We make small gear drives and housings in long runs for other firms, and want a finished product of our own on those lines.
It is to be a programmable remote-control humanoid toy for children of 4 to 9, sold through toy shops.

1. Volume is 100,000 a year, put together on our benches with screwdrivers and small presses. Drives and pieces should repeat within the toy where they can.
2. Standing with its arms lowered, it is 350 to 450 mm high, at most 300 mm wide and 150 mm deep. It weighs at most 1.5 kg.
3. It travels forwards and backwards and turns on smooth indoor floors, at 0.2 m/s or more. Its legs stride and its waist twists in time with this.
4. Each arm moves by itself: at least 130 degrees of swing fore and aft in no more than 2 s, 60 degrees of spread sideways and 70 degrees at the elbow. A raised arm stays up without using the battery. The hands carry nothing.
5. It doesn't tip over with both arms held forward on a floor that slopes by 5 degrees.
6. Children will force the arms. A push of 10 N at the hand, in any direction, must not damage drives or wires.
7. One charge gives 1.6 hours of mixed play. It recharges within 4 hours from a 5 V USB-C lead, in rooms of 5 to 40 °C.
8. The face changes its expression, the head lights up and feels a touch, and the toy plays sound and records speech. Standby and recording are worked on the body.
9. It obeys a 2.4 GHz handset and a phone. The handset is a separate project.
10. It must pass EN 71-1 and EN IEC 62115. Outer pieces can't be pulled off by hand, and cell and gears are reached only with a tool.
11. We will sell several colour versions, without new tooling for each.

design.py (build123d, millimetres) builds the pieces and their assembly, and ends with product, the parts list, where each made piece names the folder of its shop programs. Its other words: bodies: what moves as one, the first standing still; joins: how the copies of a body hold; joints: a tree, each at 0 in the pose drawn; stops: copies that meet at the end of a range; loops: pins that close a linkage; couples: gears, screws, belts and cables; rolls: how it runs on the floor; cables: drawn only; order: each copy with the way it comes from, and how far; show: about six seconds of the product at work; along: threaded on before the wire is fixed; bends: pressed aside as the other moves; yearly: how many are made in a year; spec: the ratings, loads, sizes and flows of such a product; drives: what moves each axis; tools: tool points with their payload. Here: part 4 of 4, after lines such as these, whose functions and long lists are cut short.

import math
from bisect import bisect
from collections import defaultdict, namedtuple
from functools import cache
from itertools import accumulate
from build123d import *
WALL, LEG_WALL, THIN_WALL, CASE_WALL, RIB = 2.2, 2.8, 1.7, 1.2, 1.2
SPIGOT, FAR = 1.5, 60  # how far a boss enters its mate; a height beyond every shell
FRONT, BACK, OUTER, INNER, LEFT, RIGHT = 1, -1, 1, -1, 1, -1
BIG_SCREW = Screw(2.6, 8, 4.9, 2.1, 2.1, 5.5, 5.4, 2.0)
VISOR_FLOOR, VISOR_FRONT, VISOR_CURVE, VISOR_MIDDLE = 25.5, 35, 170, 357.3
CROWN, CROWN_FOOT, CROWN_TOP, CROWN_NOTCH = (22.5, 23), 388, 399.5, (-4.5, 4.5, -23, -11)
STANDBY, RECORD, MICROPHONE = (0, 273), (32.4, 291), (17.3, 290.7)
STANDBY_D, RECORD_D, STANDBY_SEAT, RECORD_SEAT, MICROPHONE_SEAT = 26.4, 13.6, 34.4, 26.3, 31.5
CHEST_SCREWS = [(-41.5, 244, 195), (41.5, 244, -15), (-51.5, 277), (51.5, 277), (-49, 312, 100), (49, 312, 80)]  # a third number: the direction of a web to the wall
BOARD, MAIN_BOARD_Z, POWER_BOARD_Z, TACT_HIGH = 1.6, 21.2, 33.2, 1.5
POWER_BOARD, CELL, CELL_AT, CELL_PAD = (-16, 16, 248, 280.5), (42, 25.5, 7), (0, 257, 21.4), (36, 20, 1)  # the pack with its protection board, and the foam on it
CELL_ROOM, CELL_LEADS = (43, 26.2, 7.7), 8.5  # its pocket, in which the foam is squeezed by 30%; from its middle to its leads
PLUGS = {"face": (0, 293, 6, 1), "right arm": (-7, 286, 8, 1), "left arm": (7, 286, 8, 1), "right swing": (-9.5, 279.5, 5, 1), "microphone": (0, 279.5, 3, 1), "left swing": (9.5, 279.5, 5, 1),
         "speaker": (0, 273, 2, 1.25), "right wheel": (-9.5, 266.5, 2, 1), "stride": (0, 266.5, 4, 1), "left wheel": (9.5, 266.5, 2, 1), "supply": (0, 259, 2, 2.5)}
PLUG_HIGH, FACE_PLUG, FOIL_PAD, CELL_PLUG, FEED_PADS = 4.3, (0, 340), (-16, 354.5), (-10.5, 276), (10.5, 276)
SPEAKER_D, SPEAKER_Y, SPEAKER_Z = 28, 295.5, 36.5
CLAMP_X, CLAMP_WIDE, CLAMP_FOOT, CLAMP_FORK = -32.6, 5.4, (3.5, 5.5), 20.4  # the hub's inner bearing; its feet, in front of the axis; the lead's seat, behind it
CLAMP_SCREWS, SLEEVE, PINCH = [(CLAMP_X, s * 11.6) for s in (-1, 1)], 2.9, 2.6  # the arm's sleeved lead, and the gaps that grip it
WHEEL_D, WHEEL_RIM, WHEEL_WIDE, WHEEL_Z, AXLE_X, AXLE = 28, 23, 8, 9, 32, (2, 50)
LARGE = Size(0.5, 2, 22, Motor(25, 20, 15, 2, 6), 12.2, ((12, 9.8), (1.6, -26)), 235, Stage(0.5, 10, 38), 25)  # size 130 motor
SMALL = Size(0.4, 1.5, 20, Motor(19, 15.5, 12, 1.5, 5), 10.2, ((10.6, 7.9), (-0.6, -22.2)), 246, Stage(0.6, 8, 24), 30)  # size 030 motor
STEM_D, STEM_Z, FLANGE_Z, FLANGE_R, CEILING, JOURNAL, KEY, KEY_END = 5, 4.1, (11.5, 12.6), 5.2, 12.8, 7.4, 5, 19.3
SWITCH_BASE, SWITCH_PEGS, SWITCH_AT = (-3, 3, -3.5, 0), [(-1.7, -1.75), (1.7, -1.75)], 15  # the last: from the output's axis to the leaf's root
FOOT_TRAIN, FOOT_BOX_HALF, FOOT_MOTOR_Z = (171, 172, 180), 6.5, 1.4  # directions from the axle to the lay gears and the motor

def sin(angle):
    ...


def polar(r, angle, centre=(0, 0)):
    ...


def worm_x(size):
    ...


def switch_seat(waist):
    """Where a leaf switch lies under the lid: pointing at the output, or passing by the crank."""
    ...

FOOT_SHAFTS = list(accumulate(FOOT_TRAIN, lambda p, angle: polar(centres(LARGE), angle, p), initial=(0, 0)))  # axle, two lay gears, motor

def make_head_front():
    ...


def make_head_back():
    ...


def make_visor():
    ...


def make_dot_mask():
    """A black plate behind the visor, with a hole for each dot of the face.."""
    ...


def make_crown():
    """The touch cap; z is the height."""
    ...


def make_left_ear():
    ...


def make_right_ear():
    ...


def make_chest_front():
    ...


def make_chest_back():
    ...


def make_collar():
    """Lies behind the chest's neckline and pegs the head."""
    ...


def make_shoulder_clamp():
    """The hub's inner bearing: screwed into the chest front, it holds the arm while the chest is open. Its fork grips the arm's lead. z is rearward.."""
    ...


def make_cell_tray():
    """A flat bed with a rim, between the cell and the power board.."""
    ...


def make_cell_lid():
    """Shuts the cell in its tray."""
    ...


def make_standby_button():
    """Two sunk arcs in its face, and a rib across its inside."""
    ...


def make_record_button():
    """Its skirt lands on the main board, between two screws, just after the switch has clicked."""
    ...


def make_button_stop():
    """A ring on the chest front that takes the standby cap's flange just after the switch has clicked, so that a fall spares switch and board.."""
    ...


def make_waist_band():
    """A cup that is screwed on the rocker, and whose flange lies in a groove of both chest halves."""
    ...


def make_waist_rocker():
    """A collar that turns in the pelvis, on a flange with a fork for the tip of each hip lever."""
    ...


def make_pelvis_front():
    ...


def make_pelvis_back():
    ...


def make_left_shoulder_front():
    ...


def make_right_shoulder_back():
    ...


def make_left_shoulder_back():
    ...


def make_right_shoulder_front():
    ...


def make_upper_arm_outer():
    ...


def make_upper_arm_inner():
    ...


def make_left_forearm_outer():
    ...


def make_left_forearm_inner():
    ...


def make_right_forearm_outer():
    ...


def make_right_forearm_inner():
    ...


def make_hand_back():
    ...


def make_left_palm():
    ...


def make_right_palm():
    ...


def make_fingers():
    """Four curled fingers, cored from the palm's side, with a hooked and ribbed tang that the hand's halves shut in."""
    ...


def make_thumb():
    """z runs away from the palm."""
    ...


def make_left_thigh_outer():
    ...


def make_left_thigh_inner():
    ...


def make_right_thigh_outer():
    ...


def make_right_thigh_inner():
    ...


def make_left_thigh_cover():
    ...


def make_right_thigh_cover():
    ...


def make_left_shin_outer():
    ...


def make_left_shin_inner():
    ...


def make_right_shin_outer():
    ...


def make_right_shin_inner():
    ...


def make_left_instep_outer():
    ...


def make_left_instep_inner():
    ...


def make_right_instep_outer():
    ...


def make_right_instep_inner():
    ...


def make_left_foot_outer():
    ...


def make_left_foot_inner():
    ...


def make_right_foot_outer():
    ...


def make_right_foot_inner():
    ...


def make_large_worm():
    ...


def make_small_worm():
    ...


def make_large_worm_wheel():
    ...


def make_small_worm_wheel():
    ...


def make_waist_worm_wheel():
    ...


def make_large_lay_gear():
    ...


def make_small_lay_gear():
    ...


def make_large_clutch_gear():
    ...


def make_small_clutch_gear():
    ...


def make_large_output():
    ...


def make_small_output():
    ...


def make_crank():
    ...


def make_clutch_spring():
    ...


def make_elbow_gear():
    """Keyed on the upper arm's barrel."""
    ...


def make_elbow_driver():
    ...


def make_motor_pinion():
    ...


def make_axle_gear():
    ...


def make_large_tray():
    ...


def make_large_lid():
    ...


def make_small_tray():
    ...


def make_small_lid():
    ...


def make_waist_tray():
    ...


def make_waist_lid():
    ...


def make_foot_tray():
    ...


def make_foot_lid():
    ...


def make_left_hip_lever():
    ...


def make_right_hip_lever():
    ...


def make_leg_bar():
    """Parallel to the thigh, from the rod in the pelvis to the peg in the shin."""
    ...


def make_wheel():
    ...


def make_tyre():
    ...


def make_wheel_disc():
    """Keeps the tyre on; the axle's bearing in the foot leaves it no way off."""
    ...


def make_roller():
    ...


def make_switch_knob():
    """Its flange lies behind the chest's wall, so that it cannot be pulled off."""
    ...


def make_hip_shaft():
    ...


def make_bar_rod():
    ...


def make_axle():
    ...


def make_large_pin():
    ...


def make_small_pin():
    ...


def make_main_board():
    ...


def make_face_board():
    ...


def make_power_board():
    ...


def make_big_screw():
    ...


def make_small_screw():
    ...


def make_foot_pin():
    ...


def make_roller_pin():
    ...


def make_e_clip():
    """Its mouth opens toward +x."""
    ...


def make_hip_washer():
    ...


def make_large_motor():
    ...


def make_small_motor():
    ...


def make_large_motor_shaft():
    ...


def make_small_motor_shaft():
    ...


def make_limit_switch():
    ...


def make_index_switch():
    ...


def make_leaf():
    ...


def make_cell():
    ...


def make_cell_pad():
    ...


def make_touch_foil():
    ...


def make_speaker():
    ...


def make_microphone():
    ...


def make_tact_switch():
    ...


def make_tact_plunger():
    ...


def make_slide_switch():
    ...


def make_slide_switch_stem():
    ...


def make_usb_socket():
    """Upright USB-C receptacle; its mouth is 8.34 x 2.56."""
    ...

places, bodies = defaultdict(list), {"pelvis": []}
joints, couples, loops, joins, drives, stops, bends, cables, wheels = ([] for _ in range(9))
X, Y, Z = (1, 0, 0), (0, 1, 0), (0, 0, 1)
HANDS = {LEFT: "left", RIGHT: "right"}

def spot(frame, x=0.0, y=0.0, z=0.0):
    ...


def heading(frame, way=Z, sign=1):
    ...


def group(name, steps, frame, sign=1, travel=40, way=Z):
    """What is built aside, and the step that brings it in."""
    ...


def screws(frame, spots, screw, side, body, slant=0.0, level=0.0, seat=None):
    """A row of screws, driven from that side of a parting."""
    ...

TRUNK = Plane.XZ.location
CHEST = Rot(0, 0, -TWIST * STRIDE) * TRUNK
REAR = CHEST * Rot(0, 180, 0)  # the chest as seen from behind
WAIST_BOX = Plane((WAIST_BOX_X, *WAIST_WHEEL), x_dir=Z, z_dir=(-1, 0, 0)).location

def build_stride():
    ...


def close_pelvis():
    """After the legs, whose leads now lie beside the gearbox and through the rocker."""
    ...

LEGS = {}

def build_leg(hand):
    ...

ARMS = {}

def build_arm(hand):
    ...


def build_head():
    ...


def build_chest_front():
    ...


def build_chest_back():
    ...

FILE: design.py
order = [*build_stride(), *build_leg(LEFT), *build_leg(RIGHT), *close_pelvis(), *group("chest front", build_chest_front(), CHEST, 1, FAR), *build_arm(LEFT), *build_arm(RIGHT),
         *group("head", build_head(), CHEST, -1, 80), *group("chest back", build_chest_back(), CHEST, -1, FAR), screws(CHEST, CHEST_SCREWS, BIG_SCREW, BACK, "chest")]


# ================================================================ wires, all
# Rails: VBUS, 5 V from the USB-C socket, feeds the 260 mA charger, which watches the cell's thermistor. VBAT, 3.7 V and 3 A from the cell (6 A) through XH plugs,
# a 3 A resettable fuse and a MOSFET, feeds bridges, amplifier and face; the slide switch works its gate, and so cuts every drive; the cell charges only at OFF.
# +3V3, 0.5 A from a regulator behind a 3.6 V boost converter, holds down to 2.5 V on VBAT and feeds the radio controller and the microphone's amplifier.
# Each of the nine motors (0.35 A at work, 1 A at stall behind its wires) has a 1.8 A DRV8837 bridge on the main board and two poles of a 1 A plug. The controller runs six at most at once.
# An arm joint's leaf goes to an input, one contact to GND and the other to +3V3 through 1k, so that the two ends of its travel read differently; the crank's
# leaf switch goes to an input and GND. The face plug serves both shift registers and brings the crown's foil to a touch input; the speaker hangs on its amplifier.
# Bridges and amplifier sleep until the controller wakes them; it reads half of VBAT, and warns of a low cell. Worms hold the arms: there are no brakes.
WIRE, FEED_WIRE, COLOURS = 0.7, 1.4, ["red", "black", "yellow", "white", "blue", "green", "orange", "grey"]  # over the insulation of 28 and 22 AWG


def run(body, frame, *points):
    return [(body, (frame * Pos(*p)).position) for p in points]


def wire(way, colour, d=WIRE, finish="plastic"):
    spots = [p for _, p in way]
    steps = [(b - a).normalized() for a, b in zip(spots, spots[1:])]
    ways = [(u + v).normalized() for u, v in zip(steps[:1] + steps, steps + steps[-1:])]
    cables.append({"d": d, "finish": f"{colour} {finish}", "through": [[body, [round(v, 2) for v in p], [round(v, 3) for v in u]] for (body, p), u in zip(way, ways)]})


def pins(plug):
    """Where the wires leave a plug of the main board."""
    x, y, poles, pitch = PLUGS[plug]
    return [run("chest", CHEST, *((x + pitch * ((poles - 1) / 2 - k), y, z) for z in (MAIN_BOARD_Z, MAIN_BOARD_Z - PLUG_HIGH * min(pitch, 2)))) for k in range(poles)]


def bundle(starts, way, d=WIRE):
    """Those wires, carried on side by side along one way."""
    lanes, spots, across = [list(start) for start in starts], [p for _, p in way], Vector(heading(CHEST, X))
    spots = [sum((start[-1][1] for start in starts), Vector()) / len(starts), *spots, spots[-1] * 2 - spots[-2]]
    for (body, p), before, after in zip(way, spots, spots[2:]):
        along = ((p - before).normalized() + (after - p).normalized()).normalized()
        across = (across - along * across.dot(along)).normalized()
        for k, lane in enumerate(lanes):
            u, v = polar(d / 2 / sin(180 / len(lanes)), 360 * k / len(lanes))
            lane.append((body, p + across * u + along.cross(across) * v))
    return lanes


def loom(starts, way, ends, d=WIRE):
    """A bundle whose wires part at last, each to its own end."""
    for lane, end, colour in zip(bundle(starts, way, d), ends, COLOURS):
        wire(lane + end, colour, d)


def gearbox_tail(box, size):
    return box * Pos(worm_x(size), -size.face - size.motor.length)


def gearbox_ends(body, box, size, waist=False):
    """From beside a gearbox's tail to the motor's two tags, and in through the lid's slot to the leads of its switch."""
    tail, seat, z = gearbox_tail(box, size), box * switch_seat(waist), CEILING - 1.1
    ends = [run(body, tail, (-7.5, -3, 3.5), (-4.5, -2.3, 0.5)), run(body, tail, (-6.5, -3.5, 5), (0.5, -2.5, 3.5), (4.5, -2.3, 0.5))]
    for s in (-0.4, 0.4) if waist else (0, -0.8, 0.8):
        last = run(body, seat, (-6 + s, -10 + s, z), (s, SWITCH_BASE[2], z)) if waist else run(body, seat, (SWITCH_BASE[1], SWITCH_BASE[2] / 2 - s, z))
        ends.append(run(body, tail, (-7.5, s - 3.5, 8.5), (-2.6 - s, -1.5, z), (-2.8 - s, 7, z)) + last)
    return ends


def wire_arm(hand):
    """Lift and elbow share one lead in a silicone sleeve, which is gripped in the clamp's fork, in the hub and in the upper arm, and slides nowhere.
    It leaves the hub on the axis, so the swing only twists it; the lift unrolls 10 mm from a loop beside its gearbox, the elbow 13 mm from one in the forearm."""
    name, (axis, ball_frame, arm, inward, swing_box, lift_box, elbow_box, _) = HANDS[hand], ARMS[hand]
    ball_body, upper, lower, beside = f"{name} shoulder", f"{name} upper arm", f"{name} forearm", (-11.5, -1, 6.5)
    way = run("chest", CHEST, *{LEFT: [(11, 272, 9), (17, 258, 13)], RIGHT: [(-10, 273, 5), (-14, 260, -4), (-20, 256, -14)]}[hand])
    loom(pins(f"{name} swing"), way + run("chest", gearbox_tail(swing_box, LARGE), beside), gearbox_ends("chest", swing_box, LARGE))

    way = run("chest", CHEST, (hand * 7.5, 286, 9), (hand * 9, 287, -11), (hand * 13.5, 288, -20))
    way += run("chest", axis, *((x, y, -hand * z) for x, y, z in [(-54, -1.5, 22.3), (-42, -0.5, 21.5), (CLAMP_X - 1.5, 0, CLAMP_FORK), (CLAMP_X + 1.5, 0, CLAMP_FORK), (-26.8, 0, 16), (-26.2, 0, 8), (-25.3, 0, 2)]))
    way += run(ball_body, ball_frame, (-22.8, 0, 0), (-21.6, 0, 0), (-19.8, 0, 0), (-15.7, -0.4, -1.8), (-14.1, -0.8, -7), (-13, -1, -11))
    way += run(upper, arm, *((11.7, y, z) for y, z in [(-1.5, -9), (-5.5, -4), (-7.5, 2.5), (-12, 6), (-16.5, 4), (-20, 0.2), (-23, 0.4), (-26, 2.2), (-30, 2)]))
    lanes = bundle(pins(f"{name} arm"), way)
    wire(way, "black", SLEEVE, "rubber")
    ends = gearbox_ends(upper, lift_box, SMALL)
    loom(lanes[:5], run(upper, gearbox_tail(lift_box, SMALL), (-3.5, -3, -10), (-7.5, -3.4, -6.5), (-8.5, -3, -1)), ends)
    shared = [lane[::-1] for lane in ends[3:]]  # GND and +3V3 go on from the contacts of the lift's switch
    shared = [[(body, p - Vector(heading(lift_box)) * WIRE) for body, p in lane] + run(upper, arm, (-9, -35 - k * WIRE, -7)) for k, lane in enumerate(shared)]
    starts = [lane + run(upper, arm, (11, -34.5, 1.5 + k * WIRE), (6, -38, 1 + k * WIRE)) for k, lane in enumerate(lanes[5:])] + shared
    way = run(upper, arm, (0, -42, 0), (-2, -50, 2), (-5.5, -60, 6), (-1, -71, 9.5), (0, -78, 10.5))
    way += run(lower, inward, *((-hand * x, y, -12.5) for x, y in [(9, -21), (16, -25), (14.5, -32), (6, -35.5)]), (-5.5, -40, -12), (-12, -44, -10), (-14, -48, -4)) + run(lower, gearbox_tail(elbow_box, SMALL), beside)
    loom(starts, way, gearbox_ends(lower, elbow_box, SMALL))


def wire_leg(hand):
    """Through the waist's collar, beside the bar's rod into the thigh, and down the shin to the foot's motor."""
    name, (top, shank, shoe) = HANDS[hand], LEGS[hand]
    way = run("chest", CHEST, (hand * 7, 256, 4), (hand * 5, 232, 2)) + run("pelvis", TRUNK, (hand * 7, 220.5, 4.5), (hand * 14, 216, 9), (hand * 17, 200, 11), (hand * 17, 183, 7), (hand * 21.5, 178, 4.5))
    way += run(f"{name} thigh", top, (-4.3, 177.5, -hand * 13.5), (-3, 170, -hand * 7), (-2, 150, hand * 5)) + run(f"{name} shin", shank, (-3, 130, hand * 2), (0, 80, -6))
    way += run(f"{name} shin", shoe, (6, 45, -18), (7.5, 31, -24))
    tail = shoe * Pos(AXLE_X, WHEEL_D / 2) * Pos(*FOOT_SHAFTS[3], FOOT_MOTOR_Z - LARGE.motor.length)
    loom(pins(f"{name} wheel"), way, [run(f"{name} shin", tail, (x + 3, 6, -3.5), (x, 0.5, -2.3)) for x in (4.5, -4.5)])


def wire_trunk():
    way = run("chest", CHEST, (0, 262, 7), (-0.5, 252, 3), (-1, 232, 3)) + run("pelvis", TRUNK, (-7, 220, 1), (-15, 216, 8), (-17.5, 205, 16), (-14, 191, 24))
    loom(pins("stride"), way + run("pelvis", gearbox_tail(WAIST_BOX, LARGE), (-11.5, -2, 6.5)), gearbox_ends("pelvis", WAIST_BOX, LARGE, True))
    face, (x, y) = VISOR_FLOOR - WALL - BOARD, FACE_PLUG
    way = run("chest", CHEST, (0, 295, 7), (0, 306, 0), (0, 329, 1), (0, 338.5, 9))
    loom(pins("face"), way, [run("chest", CHEST, *((x + 2.5 - k, y, z) for z in (face - PLUG_HIGH, face))) for k in range(6)])
    wire(run("chest", CHEST, (*FOIL_PAD, face), (-15, 358, 14), (-6, 388, 7), (-3, CROWN_TOP - 2.2, 4)), "white")
    loom(pins("speaker"), run("chest", CHEST, (0, 276, 0), (0, 286, -20)), [run("chest", REAR, (s * 5, 288, 28), (s * 7, SPEAKER_Y - 6, SPEAKER_Z - 2.6)) for s in (-1, 1)])
    way = run("chest", CHEST, (1.5, 282, 11), (4.5, 295, 11), (11, 302, 18), (15, 300.8, 24.5))
    loom(pins("microphone")[:2], way, [run("chest", CHEST * Pos(*MICROPHONE), (s, 4, 26.5), (s, 0, MICROPHONE_SEAT - 2.7)) for s in (-1, 1)])
    board, (x, y), pitch = POWER_BOARD_Z - BOARD, FEED_PADS, PLUGS["supply"][3]
    way = run("chest", CHEST, (-2.5, 260, 0), (-7, 273, -12))
    loom(pins("supply"), way, [run("chest", REAR, (x + s * pitch / 2, y, board - 9), (x + s * pitch / 2, y, board)) for s in (-1, 1)], FEED_WIRE)
    for k, colour in zip((-1, 0, 1), ("black", "white", "red")):  # the cell's own leads, from the plug's pin 3 to its pin 1: minus, thermistor and plus
        x, y, end, lead = CELL_PLUG[0] + k * pitch, CELL_PLUG[1], -CELL[0] / 2, CELL_AT[1] + CELL_LEADS - k * 1.6
        way = [(end, lead, 24), (end - 3.5 - k, lead + 0.7, 24), (end - 4 - k * 1.6, y - 2, 23), (end + 2, y + 2.5 + k * 1.6, 21), (x - 1, y + 3 + k * 1.6, 18), (x, y, board - 10), (x, y, board)]
        wire(run("chest", REAR, *way), colour, FEED_WIRE if k else WIRE)


wire_trunk()
for side in HANDS:
    wire_arm(side)
    wire_leg(side)

if __name__ == "__main__":
    assembly = Compound(children=[
        *[place * make_head_front() for place in places["Head front"]],  # Head front
        *[place * make_head_back() for place in places["Head back"]],  # Head back
        *[place * make_chest_front() for place in places["Chest front"]],  # Chest front
        *[place * make_chest_back() for place in places["Chest back"]],  # Chest back
        *[place * make_pelvis_front() for place in places["Pelvis front"]],  # Pelvis front
        *[place * make_pelvis_back() for place in places["Pelvis back"]],  # Pelvis back
        *[place * make_left_shoulder_front() for place in places["Left shoulder front"]],  # Left shoulder front
        *[place * make_left_shoulder_back() for place in places["Left shoulder back"]],  # Left shoulder back
        *[place * make_left_forearm_outer() for place in places["Left forearm outer"]],  # Left forearm outer
        *[place * make_left_forearm_inner() for place in places["Left forearm inner"]],  # Left forearm inner
        *[place * make_left_thigh_outer() for place in places["Left thigh outer"]],  # Left thigh outer
        *[place * make_left_thigh_inner() for place in places["Left thigh inner"]],  # Left thigh inner
        *[place * make_left_shin_outer() for place in places["Left shin outer"]],  # Left shin outer
        *[place * make_left_shin_inner() for place in places["Left shin inner"]],  # Left shin inner
        *[place * make_left_foot_outer() for place in places["Left foot outer"]],  # Left foot outer
        *[place * make_left_foot_inner() for place in places["Left foot inner"]],  # Left foot inner
        *[place * make_right_shoulder_front() for place in places["Right shoulder front"]],  # Right shoulder front
        *[place * make_right_shoulder_back() for place in places["Right shoulder back"]],  # Right shoulder back
        *[place * make_right_forearm_outer() for place in places["Right forearm outer"]],  # Right forearm outer
        *[place * make_right_forearm_inner() for place in places["Right forearm inner"]],  # Right forearm inner
        *[place * make_right_thigh_outer() for place in places["Right thigh outer"]],  # Right thigh outer
        *[place * make_right_thigh_inner() for place in places["Right thigh inner"]],  # Right thigh inner
        *[place * make_right_shin_outer() for place in places["Right shin outer"]],  # Right shin outer
        *[place * make_right_shin_inner() for place in places["Right shin inner"]],  # Right shin inner
        *[place * make_right_foot_outer() for place in places["Right foot outer"]],  # Right foot outer
        *[place * make_right_foot_inner() for place in places["Right foot inner"]],  # Right foot inner
        *[place * make_crown() for place in places["Crown"]],  # Crown
        *[place * make_collar() for place in places["Collar"]],  # Collar
        *[place * make_waist_band() for place in places["Waist band"]],  # Waist band
        *[place * make_hand_back() for place in places["Hand back"]],  # Hand back
        *[place * make_left_palm() for place in places["Left palm"]],  # Left palm
        *[place * make_right_palm() for place in places["Right palm"]],  # Right palm
        *[place * make_left_thigh_cover() for place in places["Left thigh cover"]],  # Left thigh cover
        *[place * make_right_thigh_cover() for place in places["Right thigh cover"]],  # Right thigh cover
        *[place * make_switch_knob() for place in places["Switch knob"]],  # Switch knob
        *[place * make_upper_arm_outer() for place in places["Upper arm outer"]],  # Upper arm outer
        *[place * make_upper_arm_inner() for place in places["Upper arm inner"]],  # Upper arm inner
        *[place * make_left_instep_outer() for place in places["Left instep outer"]],  # Left instep outer
        *[place * make_left_instep_inner() for place in places["Left instep inner"]],  # Left instep inner
        *[place * make_right_instep_outer() for place in places["Right instep outer"]],  # Right instep outer
        *[place * make_right_instep_inner() for place in places["Right instep inner"]],  # Right instep inner
        *[place * make_fingers() for place in places["Fingers"]],  # Fingers
        *[place * make_thumb() for place in places["Thumb"]],  # Thumb
        *[place * make_crank() for place in places["Crank"]],  # Crank
        *[place * make_left_hip_lever() for place in places["Left hip lever"]],  # Left hip lever
        *[place * make_right_hip_lever() for place in places["Right hip lever"]],  # Right hip lever
        *[place * make_leg_bar() for place in places["Leg bar"]],  # Leg bar
        *[place * make_dot_mask() for place in places["Dot mask"]],  # Dot mask
        *[place * make_shoulder_clamp() for place in places["Shoulder clamp"]],  # Shoulder clamp
        *[place * make_button_stop() for place in places["Button stop"]],  # Button stop
        *[place * make_cell_tray() for place in places["Cell tray"]],  # Cell tray
        *[place * make_cell_lid() for place in places["Cell lid"]],  # Cell lid
        *[place * make_large_tray() for place in places["Large tray"]],  # Large tray
        *[place * make_large_lid() for place in places["Large lid"]],  # Large lid
        *[place * make_small_tray() for place in places["Small tray"]],  # Small tray
        *[place * make_small_lid() for place in places["Small lid"]],  # Small lid
        *[place * make_waist_tray() for place in places["Waist tray"]],  # Waist tray
        *[place * make_waist_lid() for place in places["Waist lid"]],  # Waist lid
        *[place * make_foot_tray() for place in places["Foot tray"]],  # Foot tray
        *[place * make_foot_lid() for place in places["Foot lid"]],  # Foot lid
        *[place * make_visor() for place in places["Visor"]],  # Visor
        *[place * make_left_ear() for place in places["Left ear"]],  # Left ear
        *[place * make_right_ear() for place in places["Right ear"]],  # Right ear
        *[place * make_standby_button() for place in places["Standby button"]],  # Standby button
        *[place * make_record_button() for place in places["Record button"]],  # Record button
        *[place * make_large_worm() for place in places["Large worm"]],  # Large worm
        *[place * make_small_worm() for place in places["Small worm"]],  # Small worm
        *[place * make_large_lay_gear() for place in places["Large lay gear"]],  # Large lay gear
        *[place * make_small_lay_gear() for place in places["Small lay gear"]],  # Small lay gear
        *[place * make_large_output() for place in places["Large output"]],  # Large output
        *[place * make_small_output() for place in places["Small output"]],  # Small output
        *[place * make_elbow_gear() for place in places["Elbow gear"]],  # Elbow gear
        *[place * make_waist_rocker() for place in places["Waist rocker"]],  # Waist rocker
        *[place * make_wheel() for place in places["Wheel"]],  # Wheel
        *[place * make_wheel_disc() for place in places["Wheel disc"]],  # Wheel disc
        *[place * make_roller() for place in places["Roller"]],  # Roller
        *[place * make_large_worm_wheel() for place in places["Large worm wheel"]],  # Large worm wheel
        *[place * make_small_worm_wheel() for place in places["Small worm wheel"]],  # Small worm wheel
        *[place * make_waist_worm_wheel() for place in places["Waist worm wheel"]],  # Waist worm wheel
        *[place * make_large_clutch_gear() for place in places["Large clutch gear"]],  # Large clutch gear
        *[place * make_small_clutch_gear() for place in places["Small clutch gear"]],  # Small clutch gear
        *[place * make_elbow_driver() for place in places["Elbow driver"]],  # Elbow driver
        *[place * make_motor_pinion() for place in places["Motor pinion"]],  # Motor pinion
        *[place * make_axle_gear() for place in places["Axle gear"]],  # Axle gear
        *[place * make_tyre() for place in places["Tyre"]],  # Tyre
        *[place * make_hip_shaft() for place in places["Hip shaft"]],  # Hip shaft
        *[place * make_bar_rod() for place in places["Bar rod"]],  # Bar rod
        *[place * make_axle() for place in places["Axle"]],  # Axle
        *[place * make_large_pin() for place in places["Large pin"]],  # Large pin
        *[place * make_small_pin() for place in places["Small pin"]],  # Small pin
        *[place * make_clutch_spring() for place in places["Clutch spring"]],  # Clutch spring
        *[place * make_main_board() for place in places["Main board"]],  # Main board
        *[place * make_face_board() for place in places["Face board"]],  # Face board
        *[place * make_power_board() for place in places["Power board"]],  # Power board
        *[place * make_big_screw() for place in places["Screw 2.6"]],  # Screw 2.6
        *[place * make_small_screw() for place in places["Screw 2.2"]],  # Screw 2.2
        *[place * make_foot_pin() for place in places["Foot pin"]],  # Foot pin
        *[place * make_roller_pin() for place in places["Roller pin"]],  # Roller pin
        *[place * make_e_clip() for place in places["E-clip"]],  # E-clip
        *[place * make_hip_washer() for place in places["Hip washer"]],  # Hip washer
        *[place * make_large_motor() for place in places["Large motor"]],  # Large motor
        *[place * make_large_motor_shaft() for place in places["Large motor shaft"]],  # Large motor shaft
        *[place * make_small_motor() for place in places["Small motor"]],  # Small motor
        *[place * make_small_motor_shaft() for place in places["Small motor shaft"]],  # Small motor shaft
        *[place * make_limit_switch() for place in places["Limit switch"]],  # Limit switch
        *[place * make_leaf() for place in places["Limit leaf"]],  # Limit leaf
        *[place * make_index_switch() for place in places["Index switch"]],  # Index switch
        *[place * make_leaf() for place in places["Index leaf"]],  # Index leaf
        *[place * make_tact_switch() for place in places["Tact switch"]],  # Tact switch
        *[place * make_tact_plunger() for place in places["Tact plunger"]],  # Tact plunger
        *[place * make_slide_switch() for place in places["Slide switch"]],  # Slide switch
        *[place * make_slide_switch_stem() for place in places["Slide switch stem"]],  # Slide switch stem
        *[place * make_usb_socket() for place in places["USB socket"]],  # USB socket
        *[place * make_cell() for place in places["Cell"]],  # Cell
        *[place * make_cell_pad() for place in places["Cell pad"]],  # Cell pad
        *[place * make_touch_foil() for place in places["Touch foil"]],  # Touch foil
        *[place * make_speaker() for place in places["Speaker"]],  # Speaker
        *[place * make_microphone() for place in places["Microphone"]],  # Microphone
    ])

WHITE, GOLD, SILVER, GREY, NATURAL = "#f4f3f0 plastic", "#c9a24b paint", "#b4b8bd paint", "#5b5f63 plastic", "#ece6d2 plastic"
MADE = [
    ("ABS", WHITE, ["Head front", "Head back", "Chest front", "Chest back", "Pelvis front", "Pelvis back",
                    *(f"{hand} {part}" for hand in ("Left", "Right") for part in ("shoulder front", "shoulder back", *(f"{link} {side}" for link in ("forearm", "thigh", "shin", "foot") for side in ("outer", "inner"))))]),
    ("ABS", GOLD, ["Crown", "Collar", "Waist band", "Hand back", "Left palm", "Right palm", "Left thigh cover", "Right thigh cover", "Switch knob"]),
    ("ABS", SILVER, ["Upper arm outer", "Upper arm inner", *(f"{hand} instep {side}" for hand in ("Left", "Right") for side in ("outer", "inner"))]),
    ("ABS", GREY, ["Fingers", "Thumb"]),
    ("PA6-GF30", "black plastic", ["Crank", "Left hip lever", "Right hip lever", "Leg bar"]),
    ("ABS", "black plastic", ["Dot mask", "Shoulder clamp", "Button stop", "Cell tray", "Cell lid", *(f"{box} {part}" for box in ("Large", "Small", "Waist", "Foot") for part in ("tray", "lid"))]),
    ("PC", "#0a0e1c clear", ["Visor"]),
    ("PC", "#a6c81e plastic", ["Left ear", "Right ear"]),
    ("PC", "#8f7410 plastic", ["Standby button", "Record button"]),
    ("acetal (POM)", NATURAL, ["Large worm", "Small worm", "Large lay gear", "Small lay gear", "Large output", "Small output", "Elbow gear", "Waist rocker", "Wheel", "Wheel disc", "Roller"]),
    ("PA6", "#d9772b plastic", ["Large worm wheel", "Small worm wheel", "Waist worm wheel", "Large clutch gear", "Small clutch gear", "Elbow driver", "Motor pinion", "Axle gear"]),
    ("TPE", "black rubber", ["Tyre"]),
    ("stainless steel 420", "stainless steel", ["Hip shaft", "Bar rod", "Axle", "Large pin", "Small pin"]),
    ("spring steel", "steel", ["Clutch spring"]),
    ("FR4", "green plastic", ["Main board", "Face board", "Power board"]),
]
LARGE_MOTOR = "brushed DC motor size 130 with knurled shaft and suppressor, 3.7 V 1 W, 13000 rpm, stall 1.2 A"
SMALL_MOTOR = "brushed DC motor size 030 with knurled shaft and suppressor, 3.7 V 0.7 W, 12000 rpm, stall 0.9 A"
LIMIT = "leaf switch, two-way with centre off, three leads, closes at 0.35 mm, travel 1.2 mm, 12 V 0.1 A"
INDEX = "leaf switch, normally open, closes at 0.35 mm, travel 1.2 mm, 12 V 0.1 A"
TACT, SLIDE = "tact switch 5.2 x 5.2 x 1.5, 12 V 50 mA", "slide switch SPDT SS-12D00, 50 V 0.5 A"
BOUGHT = {
    "Screw 2.6": {"bought": "TAPPING 2.6x8"}, "Screw 2.2": {"bought": "TAPPING 2.2x6.5"},
    "Foot pin": {"bought": "ISO2338 2x16"}, "Roller pin": {"bought": "ISO2338 2x24"},
    "E-clip": {"bought": "DIN6799 4"},
    "Hip washer": {"bought": "push-on fix washer for a 7 mm shaft", "material": "spring steel", "finish": "blackened steel", "grams": 0.35},
    "Large motor": {"bought": LARGE_MOTOR, "material": "steel DC01", "finish": "zinc steel", "grams": 16},
    "Large motor shaft": {"bought": LARGE_MOTOR, "material": "steel C45", "finish": "steel", "grams": 0.9},
    "Small motor": {"bought": SMALL_MOTOR, "material": "steel DC01", "finish": "zinc steel", "grams": 10},
    "Small motor shaft": {"bought": SMALL_MOTOR, "material": "steel C45", "finish": "steel", "grams": 0.4},
    "Limit switch": {"bought": LIMIT, "material": "ABS", "finish": "black plastic", "grams": 0.2},
    "Limit leaf": {"bought": LIMIT, "material": "phosphor bronze", "finish": "bronze", "flexible": True},
    "Index switch": {"bought": INDEX, "material": "ABS", "finish": "black plastic", "grams": 0.2},
    "Index leaf": {"bought": INDEX, "material": "phosphor bronze", "finish": "bronze", "flexible": True},
    "Tact switch": {"bought": TACT, "material": "PA6", "finish": "steel", "grams": 0.1},
    "Tact plunger": {"bought": TACT, "material": "brass C260", "finish": "brass", "grams": 0.02},
    "Slide switch": {"bought": SLIDE, "material": "steel DC01", "finish": "steel", "grams": 0.5},
    "Slide switch stem": {"bought": SLIDE, "material": "PA6", "finish": "black plastic", "grams": 0.05},
    "USB socket": {"bought": "USB-C receptacle, upright, 5 V 3 A", "material": "stainless steel 304", "finish": "steel", "grams": 0.6},
    "Cell": {"bought": "lithium polymer pack 702540, 3.7 V 600 mAh 10C, 42 long with its 6 A protection circuit, 10k thermistor and 3-pole XH plug", "finish": "aluminium", "grams": 16},
    "Cell pad": {"bought": "self-adhesive EVA foam pad 36 x 20 x 1", "material": "foam", "finish": "black rubber", "grams": 0.07},
    "Touch foil": {"bought": "self-adhesive copper foil disc 20 mm", "material": "copper", "finish": "copper", "grams": 0.2},
    "Speaker": {"bought": "speaker 28 mm, 8 ohm 1 W", "material": "steel DC01", "finish": "black plastic", "grams": 6},
    "Microphone": {"bought": "electret microphone 6 x 2.7, 2 V", "material": "aluminium 5052-H32", "finish": "aluminium", "grams": 0.3},
}
ARM_JOINTS = [f"{hand} {joint}" for hand in HANDS.values() for joint in ("swing", "lift", "elbow")]

product = {
    "name": "Ruko 1088 programmable humanoid toy",
    "yearly": 100000,
    "pieces": {**{name: {"folder": name.lower().replace(" ", "_"), "material": material, "finish": finish} for material, finish, names in MADE for name in names}, **BOUGHT},
    "bodies": bodies, "joins": joins, "joints": joints, "stops": stops, "bends": bends, "loops": loops, "couples": couples, "drives": drives, "cables": cables, "order": order,
    "rolls": {"along": [0, -1, 0], "wheels": wheels},
    "tools": [{"on": f"Fingers-{k + 1}", "at": spot(ARMS[hand][-1], 0, -45, -14), "payload_kg": 0} for k, hand in enumerate(HANDS)],  # the arms lift only themselves
    "show": [  # six motors at most run at once
        {"move": {"roll": 100, "stride": 360, "left swing": 45, "right swing": -20, "left elbow": 40}, "seconds": 1.4},
        {"light": True, "seconds": 0.3},
        {"move": {"roll": 200, "stride": 720, "left swing": -20, "right swing": 60, "right elbow": 55}, "seconds": 1.4},
        {"move": {"stride": 1080, "left swing": 110, "right swing": 110, "left lift": 55, "right lift": 55, "left elbow": 55}, "seconds": 1.4},
        {"move": dict.fromkeys(ARM_JOINTS, 0), "seconds": 1.2},
        {"move": {"roll": 0, "stride": 1440}, "seconds": 1.2},
    ],
    "spec": {"size": [270, None, 400], "grams": 1280, "volts": 3.7, "run_hours": 1.6},
}
